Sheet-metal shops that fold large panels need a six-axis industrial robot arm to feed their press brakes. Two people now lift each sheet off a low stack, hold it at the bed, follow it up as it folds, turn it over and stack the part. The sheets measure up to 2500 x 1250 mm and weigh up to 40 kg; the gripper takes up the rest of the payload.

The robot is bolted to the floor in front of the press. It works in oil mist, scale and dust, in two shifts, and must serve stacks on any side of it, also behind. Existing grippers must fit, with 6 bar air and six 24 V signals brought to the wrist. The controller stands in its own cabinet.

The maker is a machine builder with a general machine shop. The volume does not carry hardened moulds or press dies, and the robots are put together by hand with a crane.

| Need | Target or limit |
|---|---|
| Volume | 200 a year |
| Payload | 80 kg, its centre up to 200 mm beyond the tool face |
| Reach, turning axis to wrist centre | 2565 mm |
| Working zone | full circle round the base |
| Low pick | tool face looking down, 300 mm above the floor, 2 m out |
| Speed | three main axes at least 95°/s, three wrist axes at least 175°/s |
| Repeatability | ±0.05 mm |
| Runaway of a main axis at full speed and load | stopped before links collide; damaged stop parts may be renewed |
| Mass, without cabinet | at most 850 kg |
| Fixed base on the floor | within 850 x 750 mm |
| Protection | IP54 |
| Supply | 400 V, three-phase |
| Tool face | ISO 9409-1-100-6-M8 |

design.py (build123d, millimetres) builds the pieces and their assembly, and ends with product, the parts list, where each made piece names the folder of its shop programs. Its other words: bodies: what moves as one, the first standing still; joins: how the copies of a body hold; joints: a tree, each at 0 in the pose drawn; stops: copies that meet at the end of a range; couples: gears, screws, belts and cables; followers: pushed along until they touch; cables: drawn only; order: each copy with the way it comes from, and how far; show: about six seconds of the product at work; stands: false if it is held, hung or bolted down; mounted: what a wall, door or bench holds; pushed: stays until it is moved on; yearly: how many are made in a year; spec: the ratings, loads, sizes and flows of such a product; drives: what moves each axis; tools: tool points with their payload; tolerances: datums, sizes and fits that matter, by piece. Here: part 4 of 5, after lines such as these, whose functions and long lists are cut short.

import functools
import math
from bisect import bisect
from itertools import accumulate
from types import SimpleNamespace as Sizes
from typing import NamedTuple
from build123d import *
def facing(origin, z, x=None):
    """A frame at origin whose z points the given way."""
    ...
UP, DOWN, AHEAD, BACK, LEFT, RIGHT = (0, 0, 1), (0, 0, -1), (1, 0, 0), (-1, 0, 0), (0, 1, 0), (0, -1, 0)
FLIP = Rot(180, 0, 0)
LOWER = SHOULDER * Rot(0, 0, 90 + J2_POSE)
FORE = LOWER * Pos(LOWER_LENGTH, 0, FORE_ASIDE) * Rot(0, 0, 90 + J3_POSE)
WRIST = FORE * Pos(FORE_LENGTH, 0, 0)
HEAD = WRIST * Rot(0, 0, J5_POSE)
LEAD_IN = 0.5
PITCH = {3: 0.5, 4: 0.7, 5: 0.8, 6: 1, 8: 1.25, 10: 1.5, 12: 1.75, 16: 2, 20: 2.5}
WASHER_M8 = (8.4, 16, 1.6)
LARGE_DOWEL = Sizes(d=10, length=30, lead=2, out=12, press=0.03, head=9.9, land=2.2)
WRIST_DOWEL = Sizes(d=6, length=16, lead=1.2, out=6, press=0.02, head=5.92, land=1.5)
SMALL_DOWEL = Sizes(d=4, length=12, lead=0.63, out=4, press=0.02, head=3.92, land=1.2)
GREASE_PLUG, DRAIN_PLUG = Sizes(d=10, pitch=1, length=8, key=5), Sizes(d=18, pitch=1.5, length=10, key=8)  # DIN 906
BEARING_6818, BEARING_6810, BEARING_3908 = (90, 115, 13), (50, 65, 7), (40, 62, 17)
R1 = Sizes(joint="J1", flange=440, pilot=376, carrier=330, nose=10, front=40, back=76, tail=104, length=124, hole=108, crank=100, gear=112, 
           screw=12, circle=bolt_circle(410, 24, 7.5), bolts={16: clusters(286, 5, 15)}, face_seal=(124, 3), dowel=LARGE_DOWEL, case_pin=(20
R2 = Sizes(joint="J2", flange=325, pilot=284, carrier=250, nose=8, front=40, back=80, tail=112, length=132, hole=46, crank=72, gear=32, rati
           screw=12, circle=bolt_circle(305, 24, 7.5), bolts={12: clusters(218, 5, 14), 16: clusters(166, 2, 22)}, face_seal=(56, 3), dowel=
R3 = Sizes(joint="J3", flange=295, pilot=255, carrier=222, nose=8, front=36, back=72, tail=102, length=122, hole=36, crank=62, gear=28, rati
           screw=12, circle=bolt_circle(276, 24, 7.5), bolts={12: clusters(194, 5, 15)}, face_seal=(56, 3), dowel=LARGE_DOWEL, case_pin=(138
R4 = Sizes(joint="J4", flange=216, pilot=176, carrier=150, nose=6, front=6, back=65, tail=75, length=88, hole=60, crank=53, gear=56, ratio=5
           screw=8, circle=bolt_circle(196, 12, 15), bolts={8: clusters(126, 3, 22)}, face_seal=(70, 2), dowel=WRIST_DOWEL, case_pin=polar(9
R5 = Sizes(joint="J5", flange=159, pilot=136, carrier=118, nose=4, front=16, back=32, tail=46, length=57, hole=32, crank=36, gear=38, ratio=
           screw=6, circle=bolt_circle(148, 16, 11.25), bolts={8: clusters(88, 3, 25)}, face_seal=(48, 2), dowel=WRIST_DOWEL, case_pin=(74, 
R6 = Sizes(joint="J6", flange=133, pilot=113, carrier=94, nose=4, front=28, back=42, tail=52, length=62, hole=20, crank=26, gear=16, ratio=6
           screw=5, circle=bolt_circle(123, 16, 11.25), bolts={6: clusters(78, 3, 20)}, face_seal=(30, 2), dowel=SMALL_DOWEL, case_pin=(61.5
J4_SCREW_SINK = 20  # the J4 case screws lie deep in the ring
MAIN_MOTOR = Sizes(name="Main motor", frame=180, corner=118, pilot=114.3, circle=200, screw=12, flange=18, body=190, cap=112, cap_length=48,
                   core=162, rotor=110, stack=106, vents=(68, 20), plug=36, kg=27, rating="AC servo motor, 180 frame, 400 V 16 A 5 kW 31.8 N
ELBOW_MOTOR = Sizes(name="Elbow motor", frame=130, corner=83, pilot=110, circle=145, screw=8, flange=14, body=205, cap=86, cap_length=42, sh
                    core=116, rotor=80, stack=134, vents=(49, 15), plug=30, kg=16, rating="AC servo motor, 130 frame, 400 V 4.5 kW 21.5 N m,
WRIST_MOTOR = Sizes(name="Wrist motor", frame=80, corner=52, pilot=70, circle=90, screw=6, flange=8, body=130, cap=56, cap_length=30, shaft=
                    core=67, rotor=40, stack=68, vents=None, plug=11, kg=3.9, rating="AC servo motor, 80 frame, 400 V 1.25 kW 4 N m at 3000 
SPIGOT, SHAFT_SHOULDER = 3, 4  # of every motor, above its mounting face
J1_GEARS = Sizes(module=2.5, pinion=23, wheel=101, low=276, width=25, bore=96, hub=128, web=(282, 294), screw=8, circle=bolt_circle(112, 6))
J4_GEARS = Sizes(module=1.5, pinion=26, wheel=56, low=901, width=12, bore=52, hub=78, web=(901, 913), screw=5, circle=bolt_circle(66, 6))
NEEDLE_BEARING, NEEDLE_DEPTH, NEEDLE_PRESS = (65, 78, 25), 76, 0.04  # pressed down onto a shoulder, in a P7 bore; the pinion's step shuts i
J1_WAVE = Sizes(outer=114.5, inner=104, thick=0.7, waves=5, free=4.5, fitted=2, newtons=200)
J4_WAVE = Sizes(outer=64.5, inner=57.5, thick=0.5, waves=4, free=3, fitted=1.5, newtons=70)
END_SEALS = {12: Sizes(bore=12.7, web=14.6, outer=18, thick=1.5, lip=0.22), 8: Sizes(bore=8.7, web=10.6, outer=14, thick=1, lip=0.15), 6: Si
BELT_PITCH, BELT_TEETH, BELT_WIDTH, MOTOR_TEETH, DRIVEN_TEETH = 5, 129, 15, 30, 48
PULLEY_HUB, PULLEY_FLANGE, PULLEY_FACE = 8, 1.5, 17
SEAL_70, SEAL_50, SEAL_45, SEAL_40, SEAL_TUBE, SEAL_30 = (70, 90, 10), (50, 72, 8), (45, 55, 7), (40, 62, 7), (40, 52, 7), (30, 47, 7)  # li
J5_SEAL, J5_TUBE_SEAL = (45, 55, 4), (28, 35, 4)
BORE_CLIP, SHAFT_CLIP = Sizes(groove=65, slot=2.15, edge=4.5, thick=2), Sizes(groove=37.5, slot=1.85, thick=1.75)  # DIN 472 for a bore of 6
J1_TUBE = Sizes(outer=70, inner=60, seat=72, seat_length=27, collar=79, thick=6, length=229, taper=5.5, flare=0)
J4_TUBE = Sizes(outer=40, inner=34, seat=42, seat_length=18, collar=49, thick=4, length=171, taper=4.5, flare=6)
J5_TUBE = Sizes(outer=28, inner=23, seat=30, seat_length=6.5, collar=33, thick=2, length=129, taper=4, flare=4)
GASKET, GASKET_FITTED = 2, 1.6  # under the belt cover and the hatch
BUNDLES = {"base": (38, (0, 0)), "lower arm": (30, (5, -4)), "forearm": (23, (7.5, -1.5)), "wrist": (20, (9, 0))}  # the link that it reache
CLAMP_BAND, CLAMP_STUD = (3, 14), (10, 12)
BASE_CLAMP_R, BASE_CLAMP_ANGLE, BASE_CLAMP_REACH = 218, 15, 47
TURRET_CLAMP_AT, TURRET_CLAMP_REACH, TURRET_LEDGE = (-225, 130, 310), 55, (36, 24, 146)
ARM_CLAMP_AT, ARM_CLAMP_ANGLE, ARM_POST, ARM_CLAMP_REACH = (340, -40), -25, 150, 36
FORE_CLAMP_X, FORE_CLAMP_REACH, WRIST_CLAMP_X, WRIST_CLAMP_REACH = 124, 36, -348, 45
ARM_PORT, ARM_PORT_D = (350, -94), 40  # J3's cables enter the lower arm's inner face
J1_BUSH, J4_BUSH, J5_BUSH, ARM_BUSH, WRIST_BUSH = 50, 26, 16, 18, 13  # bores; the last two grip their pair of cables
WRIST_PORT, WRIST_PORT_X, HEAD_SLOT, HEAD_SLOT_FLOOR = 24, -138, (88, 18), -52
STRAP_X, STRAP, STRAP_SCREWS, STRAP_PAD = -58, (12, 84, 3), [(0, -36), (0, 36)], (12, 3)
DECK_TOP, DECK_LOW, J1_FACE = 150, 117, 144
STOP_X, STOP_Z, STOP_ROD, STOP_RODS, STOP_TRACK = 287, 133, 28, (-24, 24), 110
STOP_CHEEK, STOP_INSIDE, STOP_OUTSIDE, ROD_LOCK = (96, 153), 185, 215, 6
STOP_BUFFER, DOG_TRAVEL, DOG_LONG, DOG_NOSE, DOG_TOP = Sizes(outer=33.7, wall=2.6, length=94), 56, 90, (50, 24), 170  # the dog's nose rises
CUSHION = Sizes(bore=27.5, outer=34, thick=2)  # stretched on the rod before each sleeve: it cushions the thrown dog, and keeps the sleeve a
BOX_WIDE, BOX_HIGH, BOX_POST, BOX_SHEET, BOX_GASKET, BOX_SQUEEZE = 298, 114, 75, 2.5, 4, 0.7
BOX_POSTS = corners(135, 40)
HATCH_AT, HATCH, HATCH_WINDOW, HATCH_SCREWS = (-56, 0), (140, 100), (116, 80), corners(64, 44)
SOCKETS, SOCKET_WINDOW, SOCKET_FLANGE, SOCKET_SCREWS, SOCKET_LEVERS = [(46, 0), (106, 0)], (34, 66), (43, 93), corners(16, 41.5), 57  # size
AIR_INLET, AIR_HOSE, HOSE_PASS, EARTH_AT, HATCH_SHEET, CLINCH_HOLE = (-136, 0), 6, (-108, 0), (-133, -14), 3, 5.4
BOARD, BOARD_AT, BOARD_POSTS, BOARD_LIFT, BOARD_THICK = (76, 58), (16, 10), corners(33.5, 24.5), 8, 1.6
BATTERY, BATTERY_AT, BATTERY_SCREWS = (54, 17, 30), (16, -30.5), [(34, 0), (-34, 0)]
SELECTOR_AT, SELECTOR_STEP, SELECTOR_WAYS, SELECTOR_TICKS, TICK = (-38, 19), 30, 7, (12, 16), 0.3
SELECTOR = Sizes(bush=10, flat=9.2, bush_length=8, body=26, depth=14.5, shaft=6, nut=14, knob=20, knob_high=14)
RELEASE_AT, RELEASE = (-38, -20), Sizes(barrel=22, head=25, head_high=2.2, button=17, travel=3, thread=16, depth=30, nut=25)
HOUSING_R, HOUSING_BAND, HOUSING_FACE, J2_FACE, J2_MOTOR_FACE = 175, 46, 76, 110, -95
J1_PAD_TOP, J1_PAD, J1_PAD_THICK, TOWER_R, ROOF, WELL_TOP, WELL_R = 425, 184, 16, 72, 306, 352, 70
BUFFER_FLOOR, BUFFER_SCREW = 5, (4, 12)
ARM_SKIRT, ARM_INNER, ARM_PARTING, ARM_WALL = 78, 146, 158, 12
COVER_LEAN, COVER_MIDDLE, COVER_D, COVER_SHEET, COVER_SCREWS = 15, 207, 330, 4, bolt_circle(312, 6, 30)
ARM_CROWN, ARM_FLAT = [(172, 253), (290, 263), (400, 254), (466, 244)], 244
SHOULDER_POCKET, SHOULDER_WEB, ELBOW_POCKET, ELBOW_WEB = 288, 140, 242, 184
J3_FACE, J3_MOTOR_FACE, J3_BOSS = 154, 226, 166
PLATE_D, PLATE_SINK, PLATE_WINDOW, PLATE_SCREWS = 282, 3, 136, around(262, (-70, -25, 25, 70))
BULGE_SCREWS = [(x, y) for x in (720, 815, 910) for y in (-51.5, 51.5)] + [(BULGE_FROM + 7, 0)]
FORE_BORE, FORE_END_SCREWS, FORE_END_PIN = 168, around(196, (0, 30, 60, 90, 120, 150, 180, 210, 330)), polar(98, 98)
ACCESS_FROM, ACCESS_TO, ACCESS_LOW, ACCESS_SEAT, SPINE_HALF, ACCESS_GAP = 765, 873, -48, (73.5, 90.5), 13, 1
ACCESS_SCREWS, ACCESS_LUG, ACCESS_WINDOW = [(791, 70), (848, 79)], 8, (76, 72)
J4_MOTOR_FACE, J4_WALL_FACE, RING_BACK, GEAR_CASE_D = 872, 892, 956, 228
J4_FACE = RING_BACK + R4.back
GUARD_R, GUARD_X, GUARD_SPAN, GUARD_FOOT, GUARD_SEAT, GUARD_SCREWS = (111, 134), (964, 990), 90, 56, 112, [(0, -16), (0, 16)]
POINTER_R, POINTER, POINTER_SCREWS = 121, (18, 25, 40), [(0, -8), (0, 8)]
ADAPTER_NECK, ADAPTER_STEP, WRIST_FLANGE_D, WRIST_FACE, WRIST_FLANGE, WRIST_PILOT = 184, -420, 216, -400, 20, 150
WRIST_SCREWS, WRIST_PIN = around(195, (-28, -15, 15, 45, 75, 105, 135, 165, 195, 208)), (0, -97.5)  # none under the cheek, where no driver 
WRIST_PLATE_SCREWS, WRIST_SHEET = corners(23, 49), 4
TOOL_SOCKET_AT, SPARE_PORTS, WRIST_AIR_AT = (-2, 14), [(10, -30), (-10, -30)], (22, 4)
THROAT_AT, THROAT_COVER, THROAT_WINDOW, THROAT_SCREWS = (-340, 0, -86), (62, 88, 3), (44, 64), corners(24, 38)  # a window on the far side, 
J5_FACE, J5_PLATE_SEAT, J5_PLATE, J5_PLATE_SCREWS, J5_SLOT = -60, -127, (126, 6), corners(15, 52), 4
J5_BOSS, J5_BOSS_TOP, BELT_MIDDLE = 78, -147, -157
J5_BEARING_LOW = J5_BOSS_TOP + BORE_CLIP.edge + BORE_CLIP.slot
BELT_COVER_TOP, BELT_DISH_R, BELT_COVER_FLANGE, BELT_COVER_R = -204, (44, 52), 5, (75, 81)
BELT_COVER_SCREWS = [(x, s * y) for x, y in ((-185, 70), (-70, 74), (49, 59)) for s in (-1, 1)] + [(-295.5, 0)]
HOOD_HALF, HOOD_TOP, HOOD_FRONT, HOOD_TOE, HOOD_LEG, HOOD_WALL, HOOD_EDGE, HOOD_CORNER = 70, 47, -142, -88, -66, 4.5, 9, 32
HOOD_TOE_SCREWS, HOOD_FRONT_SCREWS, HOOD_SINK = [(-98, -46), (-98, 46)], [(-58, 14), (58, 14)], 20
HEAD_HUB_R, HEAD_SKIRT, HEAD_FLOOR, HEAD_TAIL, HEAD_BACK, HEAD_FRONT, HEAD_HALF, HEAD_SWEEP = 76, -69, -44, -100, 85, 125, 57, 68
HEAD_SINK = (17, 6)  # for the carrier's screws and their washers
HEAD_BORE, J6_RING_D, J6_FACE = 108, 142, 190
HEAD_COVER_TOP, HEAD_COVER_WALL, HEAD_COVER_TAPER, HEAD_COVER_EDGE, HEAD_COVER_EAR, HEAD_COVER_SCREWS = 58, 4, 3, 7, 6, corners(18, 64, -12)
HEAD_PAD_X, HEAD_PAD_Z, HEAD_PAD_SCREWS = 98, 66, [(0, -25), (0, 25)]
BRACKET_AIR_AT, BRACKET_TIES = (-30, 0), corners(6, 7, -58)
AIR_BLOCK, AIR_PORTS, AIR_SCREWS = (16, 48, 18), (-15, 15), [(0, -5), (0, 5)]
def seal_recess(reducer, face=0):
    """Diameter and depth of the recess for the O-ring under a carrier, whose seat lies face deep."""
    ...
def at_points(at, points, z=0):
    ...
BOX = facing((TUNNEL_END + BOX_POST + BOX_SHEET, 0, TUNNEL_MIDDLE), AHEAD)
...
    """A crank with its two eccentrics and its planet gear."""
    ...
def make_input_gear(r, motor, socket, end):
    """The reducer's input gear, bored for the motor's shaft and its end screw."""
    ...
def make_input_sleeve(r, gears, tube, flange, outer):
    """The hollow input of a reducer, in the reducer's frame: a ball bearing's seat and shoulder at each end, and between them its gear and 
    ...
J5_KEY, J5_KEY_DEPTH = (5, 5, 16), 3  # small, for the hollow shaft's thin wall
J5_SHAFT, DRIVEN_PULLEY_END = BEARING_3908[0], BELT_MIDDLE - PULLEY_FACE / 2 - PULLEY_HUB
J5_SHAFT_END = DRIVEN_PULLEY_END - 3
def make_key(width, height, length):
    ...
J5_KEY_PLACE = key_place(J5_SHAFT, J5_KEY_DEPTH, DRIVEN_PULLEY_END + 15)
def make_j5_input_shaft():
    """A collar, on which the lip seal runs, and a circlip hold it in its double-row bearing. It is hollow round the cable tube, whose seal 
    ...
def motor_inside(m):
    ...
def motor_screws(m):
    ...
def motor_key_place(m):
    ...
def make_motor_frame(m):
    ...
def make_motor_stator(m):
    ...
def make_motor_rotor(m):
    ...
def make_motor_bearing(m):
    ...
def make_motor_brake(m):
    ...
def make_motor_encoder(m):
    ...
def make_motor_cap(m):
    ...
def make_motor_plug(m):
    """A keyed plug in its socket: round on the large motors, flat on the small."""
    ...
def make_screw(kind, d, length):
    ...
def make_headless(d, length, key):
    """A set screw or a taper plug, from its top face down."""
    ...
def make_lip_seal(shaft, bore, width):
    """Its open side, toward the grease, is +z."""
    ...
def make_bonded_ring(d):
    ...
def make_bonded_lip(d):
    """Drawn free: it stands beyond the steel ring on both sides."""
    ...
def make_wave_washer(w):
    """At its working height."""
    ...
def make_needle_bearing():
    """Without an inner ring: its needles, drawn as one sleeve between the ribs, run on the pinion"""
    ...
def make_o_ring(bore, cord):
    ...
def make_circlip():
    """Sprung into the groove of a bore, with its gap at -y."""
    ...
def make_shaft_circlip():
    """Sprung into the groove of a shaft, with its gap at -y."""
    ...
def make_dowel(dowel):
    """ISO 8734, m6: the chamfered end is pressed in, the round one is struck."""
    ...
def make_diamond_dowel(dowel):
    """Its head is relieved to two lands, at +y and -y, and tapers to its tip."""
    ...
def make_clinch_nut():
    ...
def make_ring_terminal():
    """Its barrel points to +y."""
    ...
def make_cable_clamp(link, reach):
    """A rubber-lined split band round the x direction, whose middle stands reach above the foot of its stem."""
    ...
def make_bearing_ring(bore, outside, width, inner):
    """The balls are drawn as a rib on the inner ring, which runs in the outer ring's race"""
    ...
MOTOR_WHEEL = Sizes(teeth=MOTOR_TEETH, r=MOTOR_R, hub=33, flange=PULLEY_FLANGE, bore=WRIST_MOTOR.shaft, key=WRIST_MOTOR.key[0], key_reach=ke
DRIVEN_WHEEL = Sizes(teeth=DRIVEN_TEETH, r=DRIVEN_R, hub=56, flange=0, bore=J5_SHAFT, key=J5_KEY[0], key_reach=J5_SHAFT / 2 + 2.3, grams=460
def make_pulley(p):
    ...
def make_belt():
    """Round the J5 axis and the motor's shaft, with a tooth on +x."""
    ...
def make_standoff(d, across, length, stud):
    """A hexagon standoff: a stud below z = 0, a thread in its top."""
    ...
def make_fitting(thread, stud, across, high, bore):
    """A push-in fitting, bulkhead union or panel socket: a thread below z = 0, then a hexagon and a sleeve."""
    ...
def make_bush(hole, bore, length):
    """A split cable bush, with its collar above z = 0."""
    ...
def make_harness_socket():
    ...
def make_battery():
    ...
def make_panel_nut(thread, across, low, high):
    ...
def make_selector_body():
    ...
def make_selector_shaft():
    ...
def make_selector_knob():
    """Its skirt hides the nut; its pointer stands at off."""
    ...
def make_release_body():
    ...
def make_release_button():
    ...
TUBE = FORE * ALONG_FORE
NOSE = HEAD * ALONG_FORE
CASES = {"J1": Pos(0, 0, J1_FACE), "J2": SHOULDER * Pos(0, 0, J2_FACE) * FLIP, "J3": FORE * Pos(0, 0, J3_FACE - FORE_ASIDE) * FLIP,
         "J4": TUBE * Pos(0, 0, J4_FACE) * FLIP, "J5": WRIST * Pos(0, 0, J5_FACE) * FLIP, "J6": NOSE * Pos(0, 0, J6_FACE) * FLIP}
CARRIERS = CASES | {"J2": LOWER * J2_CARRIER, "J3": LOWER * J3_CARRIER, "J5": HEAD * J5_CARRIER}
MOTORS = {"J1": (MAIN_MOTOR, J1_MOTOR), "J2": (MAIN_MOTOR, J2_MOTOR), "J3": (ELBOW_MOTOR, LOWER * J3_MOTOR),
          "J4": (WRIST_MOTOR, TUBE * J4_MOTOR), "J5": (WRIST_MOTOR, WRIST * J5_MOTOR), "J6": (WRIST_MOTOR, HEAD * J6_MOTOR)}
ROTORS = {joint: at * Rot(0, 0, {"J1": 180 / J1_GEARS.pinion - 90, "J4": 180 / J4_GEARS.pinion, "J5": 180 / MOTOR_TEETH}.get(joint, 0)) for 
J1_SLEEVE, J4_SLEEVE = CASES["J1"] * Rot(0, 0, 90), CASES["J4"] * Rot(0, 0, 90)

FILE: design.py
J1_WHEEL_AT, J4_WHEEL_AT = Pos(0, 0, J1_GEARS.low) * Rot(0, 0, 90), TUBE * Pos(0, 0, J4_GEARS.low) * Rot(0, 0, -90)
J1_FLANGE, J4_FLANGE = J1_GEARS.web[0] - J1_FACE, J4_FACE - J4_GEARS.web[1]
J1_BEARING_AT, J4_BEARING_AT, J5_BEARING_AT = Pos(0, 0, ROOF + 2), TUBE * Pos(0, 0, J4_WALL_FACE - BEARING_6810[2]), WRIST * Pos(0, 0, J5_BEARING_LOW)
ADAPTER_PLACE, TOOL_PLACE = TUBE * Pos(0, 0, J4_FACE), NOSE * Pos(0, 0, J6_FACE)
J1_TUBE_AT, J4_TUBE_AT, J5_TUBE_AT = Pos(0, 0, DECK_LOW), ADAPTER_PLACE * Pos(0, 0, J4_TUBE.seat_length) * FLIP, HEAD * Pos(0, 0, HEAD_SLOT_FLOOR) * FLIP
J1_TUBE_MOUTH, J4_TUBE_MOUTH, J5_TUBE_MOUTH = J1_TUBE_AT * Pos(0, 0, -J1_TUBE.thick) * FLIP, J4_TUBE_AT * Pos(0, 0, J4_TUBE.length), J5_TUBE_AT * Pos(0, 0, J5_TUBE.length)
ARM_CLAMP = LOWER * ARM_POST_FRAME * Pos(0, 0, ARM_POST)
J5_SCREW_SEAT = HEAD_FLOOR - HEAD_SINK[1] - J5_FACE
INPUT_END = {"J2": J2_FACE - R2.tail - 2 - J2_MOTOR_FACE, "J3": J3_MOTOR_FACE - J3_FACE + R3.length, "J6": J6_FACE - R6.tail - 2 - HEAD_BACK}
GEAR_ENDS = {joint: ROTORS[joint] * Pos(0, 0, z) for joint, z in (INPUT_END | {"J1": J1_PINION_END, "J4": J4_PINION_END}).items()}
SEALED_ENDS = {"Main": ("J1", "J2"), "Elbow": ("J3",), "Wrist": ("J4", "J6")}
MOTOR_PULLEY = ROTORS["J5"] * Pos(0, 0, J5_PLATE_SEAT - BELT_MIDDLE - PULLEY_FACE / 2 - PULLEY_FLANGE - PULLEY_HUB)
DRIVEN_PULLEY = WRIST * Pos(0, 0, DRIVEN_PULLEY_END)
HATCH_PLACE = BOX * Pos(*HATCH_AT, GASKET_FITTED)
EARTH_PLACE = TUNNEL_MOUTH * Pos(EARTH_AT)
BOARD_PLACE = HATCH_PLACE * Pos(*BOARD_AT, -BOARD_LIFT) * FLIP
BATTERY_PLACE = HATCH_PLACE * Pos(BATTERY_AT) * FLIP
SELECTOR_PLACE, RELEASE_PLACE = at_points(HATCH_PLACE, (SELECTOR_AT, RELEASE_AT), HATCH_SHEET)
WRIST_PLATE_TOP = WRIST * WRIST_PLATE_FRAME * Pos(0, 0, WRIST_SHEET)
BRACKET_TOP = HEAD * HEAD_PAD_FRAME * Pos(0, 0, WRIST_SHEET)
AIR_BLOCKS = [WRIST_PLATE_TOP * Pos(WRIST_AIR_AT), BRACKET_TOP * Pos(BRACKET_AIR_AT) * Rot(0, 0, 180)]
PLATE_HALVES = [LOWER * ELBOW * Pos(0, 0, ARM_FLAT - PLATE_SINK) * Rot(0, 0, turn) for turn in (0, 180)]
STOP_PLACE = Pos(STOP_X, 0, STOP_Z)
SLEEVE_PLACES = [STOP_PLACE * facing((x, side * STOP_INSIDE, 0), (0, -side, 0)) for side in (1, -1) for x in STOP_RODS]
ROD_LOCK_PLACES = [Pos(x, y, STOP_Z + STOP_ROD / 2 + ROD_LOCK) for x, y in ROD_LOCKS]
REDUCERS = (R1, R2, R3, R4, R5, R6)


def motor_screw_places(*joints):
    return [place for m, at in map(MOTORS.get, joints) for place in at_points(at * FLIP, motor_screws(m), m.flange)]


def end_screw_places(joint):
    return [GEAR_ENDS[joint] * Pos(0, 0, END_SEALS[MOTORS[joint][0].end_screw].thick)]


def case_screw_places(r, sink=0):
    return at_points(CASES[r.joint] * FLIP, r.circle, -r.front - sink)


def carrier_screw_places(r, d, grip):
    return at_points(CARRIERS[r.joint] * FLIP, r.bolts[d], grip)


def outward(point):
    """A frame at this point whose x runs along its radius."""
    return Pos(point) * Rot(0, 0, math.degrees(math.atan2(point[1], point[0])))


def case_dowel(r):
    return CASES[r.joint] * Pos(0, 0, r.back) * FLIP * outward(r.case_pin)


def carrier_dowel(r):
    return CARRIERS[r.joint] * outward(r.carrier_pin)


CAP, BUTTON = "ISO4762", "ISO7380"
# name: standard, thread, length, and the place of each head. All are torqued with thread locker.
SCREWS = {
    "J1 case screw": (CAP, 12, 55, case_screw_places(R1)),
    "J1 carrier screw": (CAP, 16, 50, carrier_screw_places(R1, 16, J1_FACE - DECK_LOW)),
    "J1 wheel screw": (CAP, 8, 22, at_points(J1_WHEEL_AT, J1_GEARS.circle, J1_WEB[1])),
    "J1 pinion screw": (CAP, 12, 110, end_screw_places("J1")),
    "J1 motor screw": (CAP, 12, 40, motor_screw_places("J1")),
    "J2 case screw": (CAP, 12, 60, case_screw_places(R2)),
    "J2 carrier screw": (CAP, 12, 50, carrier_screw_places(R2, 12, SHOULDER_WEB - J2_FACE)),
    "J2 carrier bolt": (CAP, 16, 55, carrier_screw_places(R2, 16, SHOULDER_WEB - J2_FACE)),
    "J2 gear screw": (CAP, 12, 50, end_screw_places("J2")),
    "J2 motor screw": (CAP, 12, 40, motor_screw_places("J2")),
    "J2 buffer screw": (BUTTON, *BUFFER_SCREW, [at * Pos(0, 0, BUFFER_FLOOR) for at in J2_BUFFERS]),
    "Shoulder cover screw": (BUTTON, 6, 14, at_points(LOWER * COVER_SEAT, COVER_SCREWS)),
    "J3 case screw": (CAP, 12, 60, case_screw_places(R3)),
    "J3 carrier screw": (CAP, 12, 50, carrier_screw_places(R3, 12, ELBOW_WEB - J3_FACE)),
    "J3 gear screw": (CAP, 8, 160, end_screw_places("J3")),
    "J3 motor screw": (CAP, 8, 25, motor_screw_places("J3")),
    "J3 buffer screw": (BUTTON, *BUFFER_SCREW, [LOWER * at * Pos(0, 0, BUFFER_FLOOR) for at in J3_BUFFERS]),
    "Elbow plate screw": (BUTTON, 6, 14, [place for at in PLATE_HALVES for place in at_points(at, PLATE_SCREWS, COVER_SHEET)]),
    "Gear case screw": (CAP, 8, 35, at_points(TUBE, FORE_END_SCREWS, RING_BACK - 9)),
    "J4 motor screw": (CAP, 6, 18, motor_screw_places("J4")),
    "J4 pinion screw": (CAP, 6, 20, end_screw_places("J4")),
    "J4 wheel screw": (CAP, 5, 20, at_points(J4_WHEEL_AT * FLIP, J4_GEARS.circle)),
    "J4 case screw": (CAP, 8, 55, case_screw_places(R4, J4_SCREW_SINK)),
    "J4 carrier screw": (CAP, 8, 35, carrier_screw_places(R4, 8, ADAPTER_GRIP)),
    "J4 cover screw": (BUTTON, 4, 12, at_points(FORE * BULGE_FRAME, BULGE_SCREWS, 3)),
    "Access cover screw": (CAP, 5, 20, [FORE * facing((x, side * (SPINE_HALF + ACCESS_LUG), z), (0, side, 0)) for side in (1, -1) for x, z in ACCESS_SCREWS]),
    "Guard screw": (CAP, 6, 20, at_points(TUBE * GUARD_FRAME, GUARD_SCREWS, 10)),
    "Pointer screw": (CAP, 4, 50, at_points(WRIST * POINTER_FRAME, POINTER_SCREWS, POINTER[2])),

    "Wrist screw": (CAP, 8, 35, at_points(WRIST * ALONG_FORE, WRIST_SCREWS, WRIST_FACE + WRIST_FLANGE)),
    "J5 case screw": (CAP, 6, 30, case_screw_places(R5)),
    "J5 carrier screw": (CAP, 8, 25, carrier_screw_places(R5, 8, J5_SCREW_SEAT + WASHER_M8[2])),
    "J5 motor screw": (CAP, 6, 14, motor_screw_places("J5")),
    "J5 plate screw": (CAP, 6, 16, at_points(WRIST * J5_MOTOR, J5_PLATE_SCREWS, J5_PLATE[1])),
    "Belt cover screw": (BUTTON, 4, 14, at_points(WRIST * CHEEK_BACK, BELT_COVER_SCREWS, GASKET_FITTED + BELT_COVER_FLANGE)),
    "Hood toe screw": (BUTTON, 5, 14, at_points(WRIST, HOOD_TOE_SCREWS, HOOD_LEG)),
    "Hood front screw": (CAP, 5, 55, at_points(WRIST * ALONG_FORE, HOOD_FRONT_SCREWS, HOOD_FRONT - HOOD_SINK)),
    "Wrist plate screw": (BUTTON, 4, 10, at_points(WRIST_PLATE_TOP, WRIST_PLATE_SCREWS)),
    "Throat cover screw": (BUTTON, 4, 10, at_points(WRIST * THROAT_FRAME, THROAT_SCREWS, THROAT_COVER[2])),
    "Strap screw": (BUTTON, 4, 10, at_points(HEAD * STRAP_FRAME, STRAP_SCREWS, STRAP[2])),
    "J6 motor screw": (CAP, 6, 18, motor_screw_places("J6")),
    "J6 gear screw": (CAP, 6, 30, end_screw_places("J6")),
    "J6 case screw": (CAP, 5, 45, case_screw_places(R6)),
    "J6 carrier screw": (CAP, 6, 25, carrier_screw_places(R6, 6, TOOL_GRIP)),
    "Head cover screw": (BUTTON, 5, 14, at_points(HEAD, HEAD_COVER_SCREWS, HEAD_FLOOR + HEAD_COVER_EAR)),
    "Bracket screw": (BUTTON, 4, 10, at_points(BRACKET_TOP, HEAD_PAD_SCREWS)),
    "Wrist air screw": (CAP, 4, 22, at_points(AIR_BLOCKS[0], AIR_SCREWS, AIR_BLOCK[2])),
    "Head air screw": (CAP, 4, 22, at_points(AIR_BLOCKS[1], AIR_SCREWS, AIR_BLOCK[2])),
    "Box screw": (BUTTON, 6, 12, at_points(BOX, BOX_POSTS)),
    "Socket screw": (BUTTON, 4, 10, [place for at in SOCKETS for place in at_points(BOX * Pos(at), SOCKET_SCREWS, 4)]),
    "Hatch screw": (BUTTON, 4, 10, at_points(HATCH_PLACE, HATCH_SCREWS, HATCH_SHEET)),
    "Earth screw": (CAP, 6, 12, [EARTH_PLACE * Pos(0, 0, 1)]),
    "Board screw": (BUTTON, 3, 6, at_points(BOARD_PLACE, BOARD_POSTS, BOARD_THICK)),
    "Battery screw": (BUTTON, 3, 6, at_points(BATTERY_PLACE, BATTERY_SCREWS, 3)),
}
# What is pressed or screwed into a piece before that is built in: for each copy, the piece and the place
FITTED = {
    "Large dowel": [("Base", carrier_dowel(R1)), ("Turret", case_dowel(R1)), ("Turret", case_dowel(R2)), ("Lower arm", carrier_dowel(R2)), ("Lower arm", carrier_dowel(R3)), ("Forearm", case_dowel(R3))],
    "Zero dowel": [("Forearm", FORE * J3_ZERO_PIN)],
    "Wrist dowel": [("Forearm", FORE * FORE_END_FRAME * outward(FORE_END_PIN)), ("Gear case", case_dowel(R4)), ("Wrist adapter", carrier_dowel(R4)),
                    ("Wrist adapter", ADAPTER_PLACE * Pos(0, 0, ADAPTER_FACE) * outward(WRIST_PIN)), ("Wrist body", case_dowel(R5)), ("Head", carrier_dowel(R5))],
    "Small dowel": [("Head", HEAD * HEAD_NOSE * Pos(R6.case_pin)), ("J6 motor flange", case_dowel(R6)), ("Tool flange", carrier_dowel(R6))],
    "Grease plug": [("Turret", J1_INLET), ("Turret", J2_INLET), ("Lower arm", LOWER * J2_OUTLET), ("Forearm", FORE * J3_INLET), ("Gear case", TUBE * J4_INLET), ("Wrist adapter", ADAPTER_PLACE * J4_OUTLET),
                    ("Wrist body", WRIST * J5_INLET), ("Head", HEAD * J5_OUTLET), ("J6 motor flange", HEAD * J6_MOTOR * J6_INLET), ("Tool flange", TOOL_PLACE * J6_OUTLET)],
    "Drain plug": [("Base", J1_DRAIN), ("Lower arm", LOWER * J3_DRAIN)],
}


def placed(piece, places):
    return [piece.moved(at) for at in places]


def screws(name):
    return placed(make_screw(*SCREWS[name][:3]), SCREWS[name][3])


def dowels(name, dowel, make=make_diamond_dowel):
    return placed(make(dowel), [at * Pos(0, 0, dowel.out - dowel.length) for _, at in FITTED[name]])


def plugs(name, plug):
    return placed(make_headless(plug.d, plug.length, plug.key), [at * Pos(0, 0, -0.4) for _, at in FITTED[name]])


def motor_parts(make, m, places=lambda m: [Pos()], frames=None):
    """A part of every motor of one size."""
    return placed(make(m), [(frames[joint] if frames else at) * place for joint, (motor, at) in MOTORS.items() if motor is m for place in places(m)])


def motor_bearing_places(m):
    return [Pos(0, 0, z) for z in motor_inside(m).bearings]


def motor_plug_places(m):
    return motor_inside(m).plugs


def motor_keys(m):
    return motor_parts(lambda m: make_key(*m.key), m, lambda m: [motor_key_place(m)], ROTORS)


def main_bearings(r):
    return placed(make_main_bearing(r), [CASES[r.joint] * Pos(0, 0, z) for z in reducer_inside(r).bearings])


def cycloid_discs(r):
    return placed(make_cycloid_disc(r), [CARRIERS[r.joint] * at for at in disc_places(r)])


def crankshafts(r):
    return placed(make_crankshaft(r), at_points(CARRIERS[r.joint], reducer_inside(r).cranks))


def output_seal(r):
    return CASES[r.joint] * Pos(0, 0, r.nose) * make_output_seal(r)


def case_o_ring(r):
    return CASES[r.joint] * Pos(0, 0, reducer_inside(r).groove) * make_case_o_ring(r)


def face_seals(*reducers):
    return [CARRIERS[r.joint] * Pos(0, 0, -seal_recess(r)[1] / 2) * make_o_ring(*r.face_seal) for r in reducers]


def end_seals(make, size):
    return [GEAR_ENDS[joint] * make(MOTORS[joint][0].end_screw) for joint in SEALED_ENDS[size]]


def air_fittings():
    return placed(make_fitting(6, 6, 12, 18, 6), [at * facing((AIR_BLOCK[0] / 2, y, AIR_BLOCK[2] / 2), AHEAD) for at in AIR_BLOCKS for y in AIR_PORTS])


if __name__ == "__main__":
    assembly = Compound(children=[
        make_base(),  # Base-1
        make_turret(),  # Turret-1
        LOWER * make_lower_arm(),  # Lower arm-1
        FORE * make_forearm(),  # Forearm-1
        TUBE * make_gear_case(),  # Gear case-1
        ADAPTER_PLACE * make_wrist_adapter(),  # Wrist adapter-1
        WRIST * make_wrist_body(),  # Wrist body-1
        HEAD * make_head(),  # Head-1
        HEAD * J6_MOTOR * make_j6_motor_flange(),  # J6 motor flange-1
        TOOL_PLACE * make_tool_flange(),  # Tool flange-1
        LOWER * COVER_SEAT * Pos(0, 0, -COVER_SHEET) * make_shoulder_cover(),  # Shoulder cover-1
        *placed(make_elbow_plate(), PLATE_HALVES),  # Elbow plate
        FORE * make_lower_access_cover(),  # Lower access cover-1
        FORE * make_upper_access_cover(),  # Upper access cover-1
        FORE * BULGE_FRAME * make_j4_motor_cover(),  # J4 motor cover-1
        TUBE * make_ring_guard(),  # Ring guard-1
        WRIST * POINTER_FRAME * make_zero_pointer(),  # Zero pointer-1
        WRIST * make_wrist_hood(),  # Wrist hood-1
        WRIST * Pos(0, 0, -GASKET_FITTED) * make_belt_cover(),  # Belt cover-1
        WRIST * CHEEK_BACK * make_belt_gasket(),  # Belt gasket-1
        WRIST * WRIST_PLATE_FRAME * make_wrist_plate(),  # Wrist plate-1
        WRIST * J5_MOTOR * make_j5_motor_plate(),  # J5 motor plate-1
        WRIST * THROAT_FRAME * make_throat_cover(),  # Throat cover-1
        HEAD * STRAP_FRAME * make_cable_strap(),  # Cable strap-1
        HEAD * make_head_cover(),  # Head cover-1
        HEAD * HEAD_PAD_FRAME * make_head_bracket(),  # Head bracket-1
        AIR_BLOCKS[0] * make_air_block(),  # Wrist air block-1
        AIR_BLOCKS[1] * make_air_block(),  # Head air block-1
        ROTORS["J1"] * make_j1_pinion(),  # J1 pinion-1
        J1_WHEEL_AT * make_j1_wheel(),  # J1 wheel-1
        ROTORS["J4"] * make_j4_pinion(),  # J4 pinion-1
        J4_WHEEL_AT * make_j4_wheel(),  # J4 wheel-1
        J1_TUBE_AT * make_j1_tube(),  # J1 tube-1
        J4_TUBE_AT * make_j4_tube(),  # J4 tube-1
        J5_TUBE_AT * make_j5_tube(),  # J5 tube-1
        STOP_PLACE * make_stop_dog(),  # Stop dog-1
        *placed(make_stop_rod(), [STOP_PLACE * Pos(x, 0) * Rot(90, 0, 0) for x in STOP_RODS]),  # Stop rod
        *placed(make_j1_buffer(), SLEEVE_PLACES),  # J1 buffer
        BOX * make_connector_box(),  # Connector box-1
        TUNNEL_MOUTH * make_box_gasket(),  # Box gasket-1
        HATCH_PLACE * make_hatch(),  # Hatch-1
        BOX * Pos(HATCH_AT) * make_hatch_gasket(),  # Hatch gasket-1
        BOARD_PLACE * make_service_board(),  # Service board-1
        CASES["J1"] * make_reducer_case(R1),  # J1 case-1
        CARRIERS["J1"] * make_reducer_carrier(R1),  # J1 carrier-1
        *main_bearings(R1),  # J1 main bearing
        CARRIERS["J1"] * make_input_bearing(R1),  # J1 input bearing-1
        *cycloid_discs(R1),  # J1 cycloid disc
        *crankshafts(R1),  # J1 crankshaft
        output_seal(R1),  # J1 output seal-1
        case_o_ring(R1),  # J1 O-ring-1
        CASES["J2"] * make_reducer_case(R2),  # J2 case-1
        CARRIERS["J2"] * make_reducer_carrier(R2),  # J2 carrier-1
        *main_bearings(R2),  # J2 main bearing
        *cycloid_discs(R2),  # J2 cycloid disc
        *crankshafts(R2),  # J2 crankshaft
        output_seal(R2),  # J2 output seal-1
        case_o_ring(R2),  # J2 O-ring-1
        CASES["J3"] * make_reducer_case(R3),  # J3 case-1
        CARRIERS["J3"] * make_reducer_carrier(R3),  # J3 carrier-1
        *main_bearings(R3),  # J3 main bearing
        *cycloid_discs(R3),  # J3 cycloid disc
        *crankshafts(R3),  # J3 crankshaft
        output_seal(R3),  # J3 output seal-1
        case_o_ring(R3),  # J3 O-ring-1
        CASES["J4"] * make_reducer_case(R4),  # J4 case-1
        CARRIERS["J4"] * make_reducer_carrier(R4),  # J4 carrier-1
        *main_bearings(R4),  # J4 main bearing
        CARRIERS["J4"] * make_input_bearing(R4),  # J4 input bearing-1
        *cycloid_discs(R4),  # J4 cycloid disc
        *crankshafts(R4),  # J4 crankshaft
        output_seal(R4),  # J4 output seal-1
        case_o_ring(R4),  # J4 O-ring-1
        CASES["J5"] * make_reducer_case(R5),  # J5 case-1
        CARRIERS["J5"] * make_reducer_carrier(R5),  # J5 carrier-1
        *main_bearings(R5),  # J5 main bearing
        *cycloid_discs(R5),  # J5 cycloid disc
        *crankshafts(R5),  # J5 crankshaft
        output_seal(R5),  # J5 output seal-1
        case_o_ring(R5),  # J5 O-ring-1
        CASES["J6"] * make_reducer_case(R6),  # J6 case-1
        CARRIERS["J6"] * make_reducer_carrier(R6),  # J6 carrier-1
        *main_bearings(R6),  # J6 main bearing
        *cycloid_discs(R6),  # J6 cycloid disc
        *crankshafts(R6),  # J6 crankshaft
        output_seal(R6),  # J6 output seal-1
        case_o_ring(R6),  # J6 O-ring-1
        J1_SLEEVE * make_input_sleeve(R1, J1_GEARS, J1_TUBE, J1_FLANGE, ROOF + 2 - J1_FACE),  # J1 input gear-1
        ROTORS["J2"] * make_input_gear(R2, MAIN_MOTOR, SEAL_50[0], INPUT_END["J2"]),  # J2 input gear-1
        ROTORS["J3"] * make_input_gear(R3, ELBOW_MOTOR, SEAL_40[0], INPUT_END["J3"]),  # J3 input gear-1
        J4_SLEEVE * make_input_sleeve(R4, J4_GEARS, J4_TUBE, J4_FLANGE, J4_FACE - J4_WALL_FACE),  # J4 input gear-1
        WRIST * make_j5_input_shaft(),  # J5 input gear-1
        ROTORS["J6"] * make_input_gear(R6, WRIST_MOTOR, SEAL_30[0], INPUT_END["J6"]),  # J6 input gear-1
        *motor_parts(make_motor_frame, MAIN_MOTOR),  # Main motor frame
        *motor_parts(make_motor_stator, MAIN_MOTOR),  # Main motor stator
        *motor_parts(make_motor_brake, MAIN_MOTOR),  # Main motor brake
        *motor_parts(make_motor_encoder, MAIN_MOTOR),  # Main motor encoder
        *motor_parts(make_motor_cap, MAIN_MOTOR),  # Main motor cap
        *motor_parts(make_motor_rotor, MAIN_MOTOR, frames=ROTORS),  # Main motor rotor
        *motor_parts(make_motor_bearing, MAIN_MOTOR, motor_bearing_places),  # Main motor bearing
        *motor_parts(make_motor_plug, MAIN_MOTOR, motor_plug_places),  # Main motor plug
        *motor_keys(MAIN_MOTOR),  # Main motor key
        *motor_parts(make_motor_frame, ELBOW_MOTOR),  # Elbow motor frame
        *motor_parts(make_motor_stator, ELBOW_MOTOR),  # Elbow motor stator
        *motor_parts(make_motor_brake, ELBOW_MOTOR),  # Elbow motor brake
        *motor_parts(make_motor_encoder, ELBOW_MOTOR),  # Elbow motor encoder
        *motor_parts(make_motor_cap, ELBOW_MOTOR),  # Elbow motor cap
        *motor_parts(make_motor_rotor, ELBOW_MOTOR, frames=ROTORS),  # Elbow motor rotor
        *motor_parts(make_motor_bearing, ELBOW_MOTOR, motor_bearing_places),  # Elbow motor bearing
        *motor_parts(make_motor_plug, ELBOW_MOTOR, motor_plug_places),  # Elbow motor plug
        *motor_keys(ELBOW_MOTOR),  # Elbow motor key
        *motor_parts(make_motor_frame, WRIST_MOTOR),  # Wrist motor frame
        *motor_parts(make_motor_stator, WRIST_MOTOR),  # Wrist motor stator
        *motor_parts(make_motor_brake, WRIST_MOTOR),  # Wrist motor brake
        *motor_parts(make_motor_encoder, WRIST_MOTOR),  # Wrist motor encoder
        *motor_parts(make_motor_cap, WRIST_MOTOR),  # Wrist motor cap
        *motor_parts(make_motor_rotor, WRIST_MOTOR, frames=ROTORS),  # Wrist motor rotor
        *motor_parts(make_motor_bearing, WRIST_MOTOR, motor_bearing_places),  # Wrist motor bearing
        *motor_parts(make_motor_plug, WRIST_MOTOR, motor_plug_places),  # Wrist motor plug
        *motor_keys(WRIST_MOTOR),  # Wrist motor key
        WRIST * J5_KEY_PLACE * make_key(*J5_KEY),  # J5 key-1
        MOTOR_PULLEY * make_pulley(MOTOR_WHEEL),  # Motor pulley-1
        DRIVEN_PULLEY * make_pulley(DRIVEN_WHEEL),  # Driven pulley-1
        *placed(make_headless(5, 6, 2.5), [at * facing((0, bore / 2 + 6, PULLEY_HUB / 2), LEFT) for at, bore in ((MOTOR_PULLEY, WRIST_MOTOR.shaft), (DRIVEN_PULLEY, J5_SHAFT))]),  # Set screw
        WRIST * Pos(0, 0, BELT_MIDDLE) * make_belt(),  # Belt-1
        J1_BEARING_AT * make_bearing_ring(*BEARING_6818, True),  # J1 bearing inner-1
        J1_BEARING_AT * make_bearing_ring(*BEARING_6818, False),  # J1 bearing outer-1
        J4_BEARING_AT * make_bearing_ring(*BEARING_6810, True),  # J4 bearing inner-1
        J4_BEARING_AT * make_bearing_ring(*BEARING_6810, False),  # J4 bearing outer-1
        J5_BEARING_AT * make_bearing_ring(*BEARING_3908, True),  # J5 bearing inner-1
        J5_BEARING_AT * make_bearing_ring(*BEARING_3908, False),  # J5 bearing outer-1

        J1_MOTOR * Pos(0, 0, NEEDLE_DEPTH) * make_needle_bearing(),  # J1 pinion bearing-1
        J1_BEARING_AT * Pos(0, 0, BEARING_6818[2]) * make_wave_washer(J1_WAVE),  # J1 wave washer-1
        J4_BEARING_AT * Pos(0, 0, -J4_WAVE.fitted) * make_wave_washer(J4_WAVE),  # J4 wave washer-1
        *end_seals(make_bonded_ring, "Main"),  # Main end seal ring
        *end_seals(make_bonded_lip, "Main"),  # Main end seal lip
        *end_seals(make_bonded_ring, "Elbow"),  # Elbow end seal ring
        *end_seals(make_bonded_lip, "Elbow"),  # Elbow end seal lip
        *end_seals(make_bonded_ring, "Wrist"),  # Wrist end seal ring
        *end_seals(make_bonded_lip, "Wrist"),  # Wrist end seal lip
        *placed(make_lip_seal(*SEAL_70), [J1_MOTOR * Pos(0, 0, SPIGOT + 3), J1_BEARING_AT * Pos(0, 0, BEARING_6818[2] + SEAL_70[2] + 4) * FLIP]),  # J1 seal
        J2_MOTOR * Pos(0, 0, SPIGOT + 3) * make_lip_seal(*SEAL_50),  # J2 seal-1
        LOWER * J3_MOTOR * Pos(0, 0, SPIGOT + 3) * make_lip_seal(*SEAL_40),  # J3 seal-1
        J4_BEARING_AT * Pos(0, 0, -SEAL_TUBE[2] - 1) * make_lip_seal(*SEAL_TUBE),  # J4 tube seal-1
        TUBE * J4_MOTOR * Pos(0, 0, SPIGOT + 1) * make_lip_seal(*SEAL_45),  # J4 motor seal-1
        HEAD * J6_MOTOR * Pos(0, 0, J6_SEAL_AT) * make_lip_seal(*SEAL_30),  # Wrist motor seal-1
        WRIST * Pos(0, 0, J5_FACE - R5.length - 1 - J5_SEAL[2]) * make_lip_seal(*J5_SEAL),  # J5 seal-1
        WRIST * Pos(0, 0, J5_SHAFT_END + LEAD_IN) * make_lip_seal(*J5_TUBE_SEAL),  # J5 tube seal-1
        J5_BEARING_AT * Pos(0, 0, -BORE_CLIP.thick) * make_circlip(),  # Circlip-1
        J5_BEARING_AT * Pos(0, 0, -SHAFT_CLIP.thick) * make_shaft_circlip(),  # Shaft circlip-1
        *face_seals(R1),  # J1 face seal
        *face_seals(R2, R3),  # Arm face seal
        *face_seals(R4),  # J4 face seal
        *face_seals(R5),  # J5 face seal
        *face_seals(R6),  # Head face seal
        *plugs("Grease plug", GREASE_PLUG),  # Grease plug
        *plugs("Drain plug", DRAIN_PLUG),  # Drain plug
        *dowels("Large dowel", LARGE_DOWEL),  # Large dowel
        *dowels("Zero dowel", LARGE_DOWEL, make_dowel),  # Zero dowel
        *dowels("Wrist dowel", WRIST_DOWEL),  # Wrist dowel
        *dowels("Small dowel", SMALL_DOWEL),  # Small dowel
        *placed(ring(*WASHER_M8[:2], 0, WASHER_M8[2]), carrier_screw_places(R5, 8, J5_SCREW_SEAT)),  # J5 carrier washer
        *placed(make_headless(ROD_LOCK, ROD_LOCK, 3), ROD_LOCK_PLACES),  # Rod lock
        *placed(ring(CUSHION.bore, CUSHION.outer, STOP_BUFFER.length, STOP_BUFFER.length + CUSHION.thick), SLEEVE_PLACES),  # Dog cushion
        *placed(make_j2_buffer(), J2_BUFFERS),  # J2 buffer
        *placed(make_j3_buffer(), [LOWER * at for at in J3_BUFFERS]),  # J3 buffer
        *placed(make_standoff(6, 10, BOX_POST, 12), at_points(TUNNEL_MOUTH, BOX_POSTS)),  # Box post
        *placed(make_standoff(3, 5.5, BOARD_LIFT, HATCH_SHEET), at_points(BOARD_PLACE, BOARD_POSTS, -BOARD_LIFT)),  # Board post
        *placed(make_clinch_nut(), [at * FLIP for at in at_points(BOX, CLINCH_NUTS, -BOX_SHEET)]),  # Clinch nut
        EARTH_PLACE * make_ring_terminal(),  # Earth terminal-1
        BASE_CLAMP * make_cable_clamp("base", BASE_CLAMP_REACH),  # Base cable clamp-1
        TURRET_CLAMP * make_cable_clamp("base", TURRET_CLAMP_REACH),  # Turret cable clamp-1
        LOWER * ARM_POST_FRAME * make_standoff(CLAMP_STUD[0], 17, ARM_POST, CLAMP_STUD[1]),  # Clamp post-1
        ARM_CLAMP * make_cable_clamp("lower arm", ARM_CLAMP_REACH),  # Arm cable clamp-1
        FORE * FORE_CLAMP * make_cable_clamp("forearm", FORE_CLAMP_REACH),  # Forearm cable clamp-1
        WRIST * WRIST_CLAMP * make_cable_clamp("wrist", WRIST_CLAMP_REACH),  # Wrist cable clamp-1
        BOX * Pos(SOCKETS[0]) * make_harness_socket(),  # Power socket-1
        BOX * Pos(SOCKETS[1]) * make_harness_socket(),  # Signal socket-1
        BATTERY_PLACE * make_battery(),  # Battery-1
        SELECTOR_PLACE * make_selector_body(),  # Selector body-1
        SELECTOR_PLACE * make_selector_shaft(),  # Selector shaft-1
        SELECTOR_PLACE * make_panel_nut(SELECTOR.bush, SELECTOR.nut, 0, 2.5),  # Selector nut-1
        SELECTOR_PLACE * make_selector_knob(),  # Selector knob-1
        RELEASE_PLACE * make_release_body(),  # Release body-1
        RELEASE_PLACE * make_release_button(),  # Release button-1
        RELEASE_PLACE * make_panel_nut(RELEASE.barrel, RELEASE.nut, -HATCH_SHEET - 3, -HATCH_SHEET),  # Release nut-1
        *placed(make_fitting(12, 14, 14, 10, AIR_HOSE), [BOX * Pos(AIR_INLET), *at_points(WRIST_PLATE_TOP, SPARE_PORTS)]),  # Air union
        WRIST_PLATE_TOP * Pos(TOOL_SOCKET_AT) * make_fitting(16, 12, 20, 13, 10),  # Tool socket-1
        *air_fittings(),  # Air fitting
        J1_TUBE_MOUTH * make_bush(J1_TUBE.inner, J1_BUSH, 8),  # J1 tube bush-1
        Pos(0, 0, WELL_TOP) * make_bush(SEAL_70[0] + 4, J1_BUSH, 5),  # Well bush-1
        LOWER * ARM_PORT_FRAME * make_bush(ARM_PORT_D, ARM_BUSH, ARM_WALL + 2),  # Arm bush-1
        J4_TUBE_MOUTH * make_bush(J4_TUBE.inner, J4_BUSH, 8),  # J4 tube bush-1
        WRIST * WRIST_PORT_FRAME * make_bush(WRIST_PORT, WRIST_BUSH, 12),  # Wrist bush-1
        J5_TUBE_MOUTH * make_bush(J5_TUBE.inner, J5_BUSH, 6),  # J5 tube bush-1
        HEAD * STRAP_FRAME * ring(0, STRAP_PAD[0], -STRAP_PAD[1], 0),  # Strap pad-1
        *screws("J1 case screw"),  # J1 case screw
        *screws("J1 carrier screw"),  # J1 carrier screw
        *screws("J1 wheel screw"),  # J1 wheel screw
        *screws("J1 pinion screw"),  # J1 pinion screw
        *screws("J1 motor screw"),  # J1 motor screw
        *screws("J2 case screw"),  # J2 case screw
        *screws("J2 carrier screw"),  # J2 carrier screw
        *screws("J2 carrier bolt"),  # J2 carrier bolt
        *screws("J2 gear screw"),  # J2 gear screw
        *screws("J2 motor screw"),  # J2 motor screw
        *screws("J2 buffer screw"),  # J2 buffer screw
        *screws("Shoulder cover screw"),  # Shoulder cover screw
        *screws("J3 case screw"),  # J3 case screw
        *screws("J3 carrier screw"),  # J3 carrier screw
        *screws("J3 gear screw"),  # J3 gear screw
        *screws("J3 motor screw"),  # J3 motor screw
        *screws("J3 buffer screw"),  # J3 buffer screw
        *screws("Elbow plate screw"),  # Elbow plate screw
        *screws("Gear case screw"),  # Gear case screw
        *screws("J4 motor screw"),  # J4 motor screw
        *screws("J4 pinion screw"),  # J4 pinion screw
        *screws("J4 wheel screw"),  # J4 wheel screw
        *screws("J4 case screw"),  # J4 case screw
        *screws("J4 carrier screw"),  # J4 carrier screw
        *screws("J4 cover screw"),  # J4 cover screw
        *screws("Access cover screw"),  # Access cover screw
        *screws("Guard screw"),  # Guard screw
        *screws("Pointer screw"),  # Pointer screw
        *screws("Wrist screw"),  # Wrist screw
        *screws("J5 case screw"),  # J5 case screw
        *screws("J5 carrier screw"),  # J5 carrier screw
        *screws("J5 motor screw"),  # J5 motor screw
        *screws("J5 plate screw"),  # J5 plate screw
        *screws("Belt cover screw"),  # Belt cover screw
        *screws("Hood toe screw"),  # Hood toe screw
        *screws("Hood front screw"),  # Hood front screw
        *screws("Wrist plate screw"),  # Wrist plate screw
        *screws("Throat cover screw"),  # Throat cover screw
        *screws("Strap screw"),  # Strap screw
        *screws("J6 motor screw"),  # J6 motor screw
        *screws("J6 gear screw"),  # J6 gear screw
        *screws("J6 case screw"),  # J6 case screw
        *screws("J6 carrier screw"),  # J6 carrier screw
        *screws("Head cover screw"),  # Head cover screw
        *screws("Bracket screw"),  # Bracket screw
        *screws("Wrist air screw"),  # Wrist air screw
        *screws("Head air screw"),  # Head air screw
        *screws("Box screw"),  # Box screw
        *screws("Socket screw"),  # Socket screw
        *screws("Hatch screw"),  # Hatch screw
        *screws("Earth screw"),  # Earth screw
        *screws("Board screw"),  # Board screw
        *screws("Battery screw"),  # Battery screw
    ])


# ================================================================ the product
# The aluminium links are bought from the foundry solution-treated and aged to T6; their programs begin at the raw casting
WHITE, DARK, IRON, ALLOY = "#f2f2f0 paint", "#3c3c40 paint", "ductile iron", "aluminium A356"
SHEET, BAR, GEAR_STEEL = "aluminium 5052-H32", "aluminium 6061-T6", "case-hardening steel 16MnCr5"
RUBBER = ("rubber NBR", "black rubber")
MADE = {
    "Base": (IRON, DARK), "Turret": (IRON, WHITE), "Lower arm": (IRON, WHITE), "Forearm": (ALLOY, WHITE), "Gear case": (ALLOY, WHITE), "Wrist body": (ALLOY, WHITE), "Head": (ALLOY, WHITE),
    "Lower access cover": (ALLOY, WHITE), "Upper access cover": (ALLOY, WHITE), "Wrist hood": (ALLOY, WHITE), "Head cover": (ALLOY, WHITE), "Belt cover": (ALLOY, DARK), "Ring guard": (ALLOY, DARK),
    "Wrist adapter": (BAR, WHITE), "J6 motor flange": (BAR, WHITE), "Tool flange": ("alloy steel 42CrMo4", "blackened steel"),
    "Wrist air block": (BAR, "black anodised aluminium"), "Head air block": (BAR, "aluminium"),
    "J1 pinion": (GEAR_STEEL, "steel"), "J1 wheel": (GEAR_STEEL, "steel"), "J4 pinion": (GEAR_STEEL, "steel"), "J4 wheel": (GEAR_STEEL, "steel"),
    "J1 tube": ("steel C45", "blackened steel"), "J4 tube": ("steel C45", "blackened steel"), "J5 tube": ("steel C45", "blackened steel"),
    "Stop dog": ("steel C45", "blackened steel"), "Stop rod": ("alloy steel 42CrMo4", "blackened steel"),
    "J1 buffer": ("mild steel S235", "blackened steel"), "J2 buffer": ("mild steel S235", "blackened steel"), "J3 buffer": ("mild steel S235", "blackened steel"),
    "Shoulder cover": (SHEET, "#48484c paint"), "Elbow plate": (SHEET, "#48484c paint"), "J4 motor cover": (SHEET, DARK), "Throat cover": (SHEET, WHITE), "Zero pointer": (BAR, DARK),
    "Wrist plate": ("mild steel S235", "blackened steel"), "Head bracket": ("mild steel S235", "blackened steel"), "J5 motor plate": ("mild steel S235", "zinc steel"), "Cable strap": ("mild steel S235", "zinc steel"),
    "Connector box": ("steel DC01", DARK), "Hatch": ("steel DC01", DARK), "Service board": ("FR4", "green plastic"),
    "Box gasket": RUBBER, "Hatch gasket": RUBBER, "Belt gasket": RUBBER,
}


def thread(male, d, start, end, pitch=None):
    return {"male": male, "d": d, "pitch": pitch or PITCH[d], "from": list(start), "to": list(end)}


def stud(d, length, pitch=None):
    return [thread(True, d, (0, 0, 0), (0, 0, -length), pitch)]


def bought(name, material, finish, grams, threads=None):
    return {"bought": name, "material": material, "finish": finish, "grams": round(grams, 1)} | ({"threads": threads} if threads else {})


def reducer_pieces(r):
    name, grams = f"cycloidal reducer, {r.flange} flange, {r.ratio} to 1, {r.rated} N m", 1000 * r.kg
    bolts = [thread(False, d, (x, y, 0), (x, y, thread_depth(d))) for d, points in r.bolts.items() for x, y in points]
    gears, flange = {"J1": (J1_GEARS, J1_FLANGE), "J4": (J4_GEARS, J4_FLANGE)}.get(r.joint, (None, 0))
    wheel = gears and [thread(False, gears.screw, (x, y, flange), (x, y, r.length + 2)) for x, y in gears.circle]
    parts = {"case": ("steel", WHITE if r is R5 else "#242426 paint", 0.27), "carrier": ("steel", "blackened steel", 0.335, bolts), "main bearing": ("steel", "steel", 0.022), "cycloid disc": ("steel", "steel", 0.11),
             "crankshaft": ("steel", "steel", 0.038), "input gear": ("steel", "steel", 0.015, wheel), "output seal": ("rubber FKM", "#5a2e24 rubber", 0.0015), "O-ring": ("rubber NBR", "black rubber", 0.0002)}
    parts |= {"input bearing": ("steel", "steel", 0.0035)} if r.bearing else {}
    return {f"{r.joint} {part}": bought(name, material, finish, share * grams, *threads) for part, (material, finish, share, *threads) in parts.items()}


def motor_pieces(m):
    end, grams = [thread(False, m.end_screw, (0, 0, m.reach), (0, 0, m.reach - 3 * m.end_screw))], 1000 * m.kg
    finish = "#4a4a4e paint" if m is ELBOW_MOTOR else "#1e1c1a paint"
    parts = {"frame": ("aluminium", finish, 0.24), "stator": ("steel", "copper", 0.29), "rotor": ("steel", "steel", 0.23, end), "bearing": ("steel", "steel", 0.006), "brake": ("steel", "zinc steel", 0.185),
             "encoder": ("plastic", "green plastic", 0.008), "cap": ("aluminium", finish, 0.025), "plug": ("zinc", "#58585c paint", 0.005)}
    key = bought("parallel key DIN6885 A {} x {} x {}, steel C45".format(*m.key), "steel C45", "steel", 0.0074 * math.prod(m.key))
    return {f"{m.name} {part}": bought(m.rating, material, look, share * grams, *threads) for part, (material, look, share, *threads) in parts.items()} | {f"{m.name} key": key}


def seal_piece(shaft, bore, width):
    return bought(f"rotary shaft seal {shaft} x {bore} x {width}, type A, FKM", "rubber FKM", "#5a2e24 rubber", 0.0017 * (bore ** 2 - shaft ** 2) * width)


def end_seal_pieces(size):
    d = MOTORS[SEALED_ENDS[size][0]][0].end_screw
    seal = END_SEALS[d]
    name, grams = f"bonded seal M{d}, {seal.bore} x {seal.outer} x {seal.thick}, nitrile, 400 bar", 0.0062 * (seal.outer ** 2 - seal.web ** 2) * seal.thick
    return {f"{size} end seal ring": bought(name, "zinc steel", "zinc steel", grams), f"{size} end seal lip": bought(name, "rubber NBR", "black rubber", 0.1)}


def wave_piece(w):
    name = f"wave spring washer {w.outer} x {w.inner} x {w.thick}, {w.waves} waves, {w.free} free, {w.newtons} N at {w.fitted}"
    return bought(name, "spring steel", "bright steel", 0.0062 * (w.outer ** 2 - w.inner ** 2) * w.thick) | {"flexible": True}


def pulley_piece(p):
    return bought(f"timing pulley HTD 5M, {'flanged' if p.flange else 'plain'}, {p.teeth} teeth, {BELT_WIDTH} mm belt, bore {p.bore}, keyway", "steel", "blackened steel", p.grams,
                  [thread(False, 5, (0, p.bore / 2, PULLEY_HUB / 2), (0, p.hub / 2, PULLEY_HUB / 2))])


def post_piece(d, length, screwed, grams):
    return bought(f"hexagon standoff M{d} x {length}, male-female", "steel", "zinc steel", grams, [*stud(d, screwed), thread(False, d, (0, 0, length), (0, 0, length - 2 * d))])


def clamp_piece(link, reach, grams):
    return bought(f"rubber-lined cable clamp {BUNDLES[link][0]}, stand-off {reach}, stud M{CLAMP_STUD[0]}", "steel", "blackened steel", grams, stud(*CLAMP_STUD))


def dowel_piece(dowel):
    return bought(f"hardened dowel pin {dowel.d} m6 x {dowel.length}, steel, ISO 8734", "hardened steel, 60 HRC", "ground steel", 0.00616 * dowel.d ** 2 * dowel.length)


def diamond_piece(dowel):
    name = f"hardened diamond locating pin, shank {dowel.d} m6 x {dowel.length - dowel.out}, head {dowel.head} x {dowel.out}, lands {dowel.land}, steel"
    return bought(name, "hardened steel, 60 HRC", "ground steel", 0.00616 * dowel.d ** 2 * (dowel.length - 0.4 * dowel.out))


def plug_piece(plug, grams):
    return bought(f"taper screw plug DIN906 M{plug.d}x{plug.pitch:g}, steel, hexagon socket {plug.key}", "steel", "zinc steel", grams, stud(plug.d, plug.length, plug.pitch))


def bush_piece(hole, bore, grams):
    return bought(f"split cable bush for a {hole} hole, bore {bore}", "rubber", "black rubber", grams)


PIECES = {name: {"folder": name.lower().replace(" ", "_"), "material": material, "finish": finish} for name, (material, finish) in MADE.items()}
PIECES["Wrist air block"]["folder"] = PIECES["Head air block"]["folder"] = "air_block"
for reducer in REDUCERS:
    PIECES |= reducer_pieces(reducer)
for servo in (MAIN_MOTOR, ELBOW_MOTOR, WRIST_MOTOR):
    PIECES |= motor_pieces(servo)
for size in SEALED_ENDS:
    PIECES |= end_seal_pieces(size)
PAINTED_SCREWS = ("Access cover screw", "Wrist screw", "J5 case screw", "Hood toe screw", "Hood front screw", "Head cover screw")
PIECES |= {name: {"bought": f"{kind} M{d}x{length}", "finish": WHITE if name in PAINTED_SCREWS else "blackened steel"} for name, (kind, d, length, _) in SCREWS.items()}
PIECES |= {f"{name} face seal": {"bought": "ORING {}x{}".format(*r.face_seal)} for name, r in (("J1", R1), ("Arm", R2), ("J4", R4), ("J5", R5), ("Head", R6))}
for part, share in (("inner", 0.35), ("outer", 0.65)):
    PIECES |= {f"J1 bearing {part}": bought("ball bearing 6818, 90 x 115 x 13", "steel", "steel", 280 * share), f"J4 bearing {part}": bought("ball bearing 6810, 50 x 65 x 7", "steel", "steel", 52 * share),
               f"J5 bearing {part}": bought("double-row angular contact ball bearing 3908-2RS, 40 x 62 x 17", "steel", "steel", 160 * share)}
SELECTOR_NAME = f"rotary switch, {SELECTOR_WAYS} detented positions, 1 pole, break before make, 30 V 5 A, M10 bush, IP65, with its pointer knob"
RELEASE_NAME = "sealed push button 22 mm, flush, momentary, IP65, 30 V 5 A"
PIECES |= {
    "Selector body": bought(SELECTOR_NAME, "plastic", "black plastic", 14, [thread(True, SELECTOR.bush, (0, 0, -HATCH_SHEET), (0, 0, SELECTOR.bush_length - HATCH_SHEET), 0.75)]),
    "Selector shaft": bought(SELECTOR_NAME, "stainless steel 304", "stainless steel", 4.5),
    "Selector nut": bought(SELECTOR_NAME, "nickel brass", "nickel", 1.9, [thread(False, SELECTOR.bush, (0, 0, 0), (0, 0, 2.5), 0.75)]),
    "Selector knob": bought(SELECTOR_NAME, "plastic", "black plastic", 5),
    "Release body": bought(RELEASE_NAME, "stainless steel 304", "stainless steel", 28.8, stud(RELEASE.barrel, RELEASE.thread, 1)),
    "Release button": bought(RELEASE_NAME, "stainless steel 304", "stainless steel", 4.8),
    "Release nut": bought(RELEASE_NAME, "nickel brass", "nickel", 5, [thread(False, RELEASE.barrel, (0, 0, -HATCH_SHEET), (0, 0, -HATCH_SHEET - 3), 1)]),
    "J1 seal": seal_piece(*SEAL_70), "J2 seal": seal_piece(*SEAL_50), "J3 seal": seal_piece(*SEAL_40), "J4 tube seal": seal_piece(*SEAL_TUBE), "J4 motor seal": seal_piece(*SEAL_45),
    "J1 pinion bearing": bought("needle roller bearing NK 65/25, 65 x 78 x 25", "steel", "steel", 230), "J1 wave washer": wave_piece(J1_WAVE), "J4 wave washer": wave_piece(J4_WAVE),
    "Wrist motor seal": seal_piece(*SEAL_30), "J5 seal": seal_piece(*J5_SEAL), "J5 tube seal": seal_piece(*J5_TUBE_SEAL),
    "Circlip": bought("bore circlip DIN 472 62 x 2, groove 65 x 2.15", "spring steel", "blackened spring steel", 11) | {"flexible": True},
    "Shaft circlip": bought("shaft circlip DIN 471 40 x 1.75, groove 37.5 x 1.85", "spring steel", "blackened spring steel", 6) | {"flexible": True},
    "Large dowel": diamond_piece(LARGE_DOWEL), "Wrist dowel": diamond_piece(WRIST_DOWEL), "Small dowel": diamond_piece(SMALL_DOWEL), "Zero dowel": dowel_piece(LARGE_DOWEL),
    "Rod lock": {"bought": f"ISO4026 M{ROD_LOCK}x{ROD_LOCK}"}, "J5 carrier washer": {"bought": "ISO7089 M8"}, "Clinch nut": {"bought": "CLINCH M4"},
    "Earth terminal": bought("crimp ring terminal M6, bare, 4-6 mm2", "copper, tinned", "tin", 1.9),
    "Base cable clamp": clamp_piece("base", BASE_CLAMP_REACH, 100), "Turret cable clamp": clamp_piece("base", TURRET_CLAMP_REACH, 110), "Arm cable clamp": clamp_piece("lower arm", ARM_CLAMP_REACH, 80),
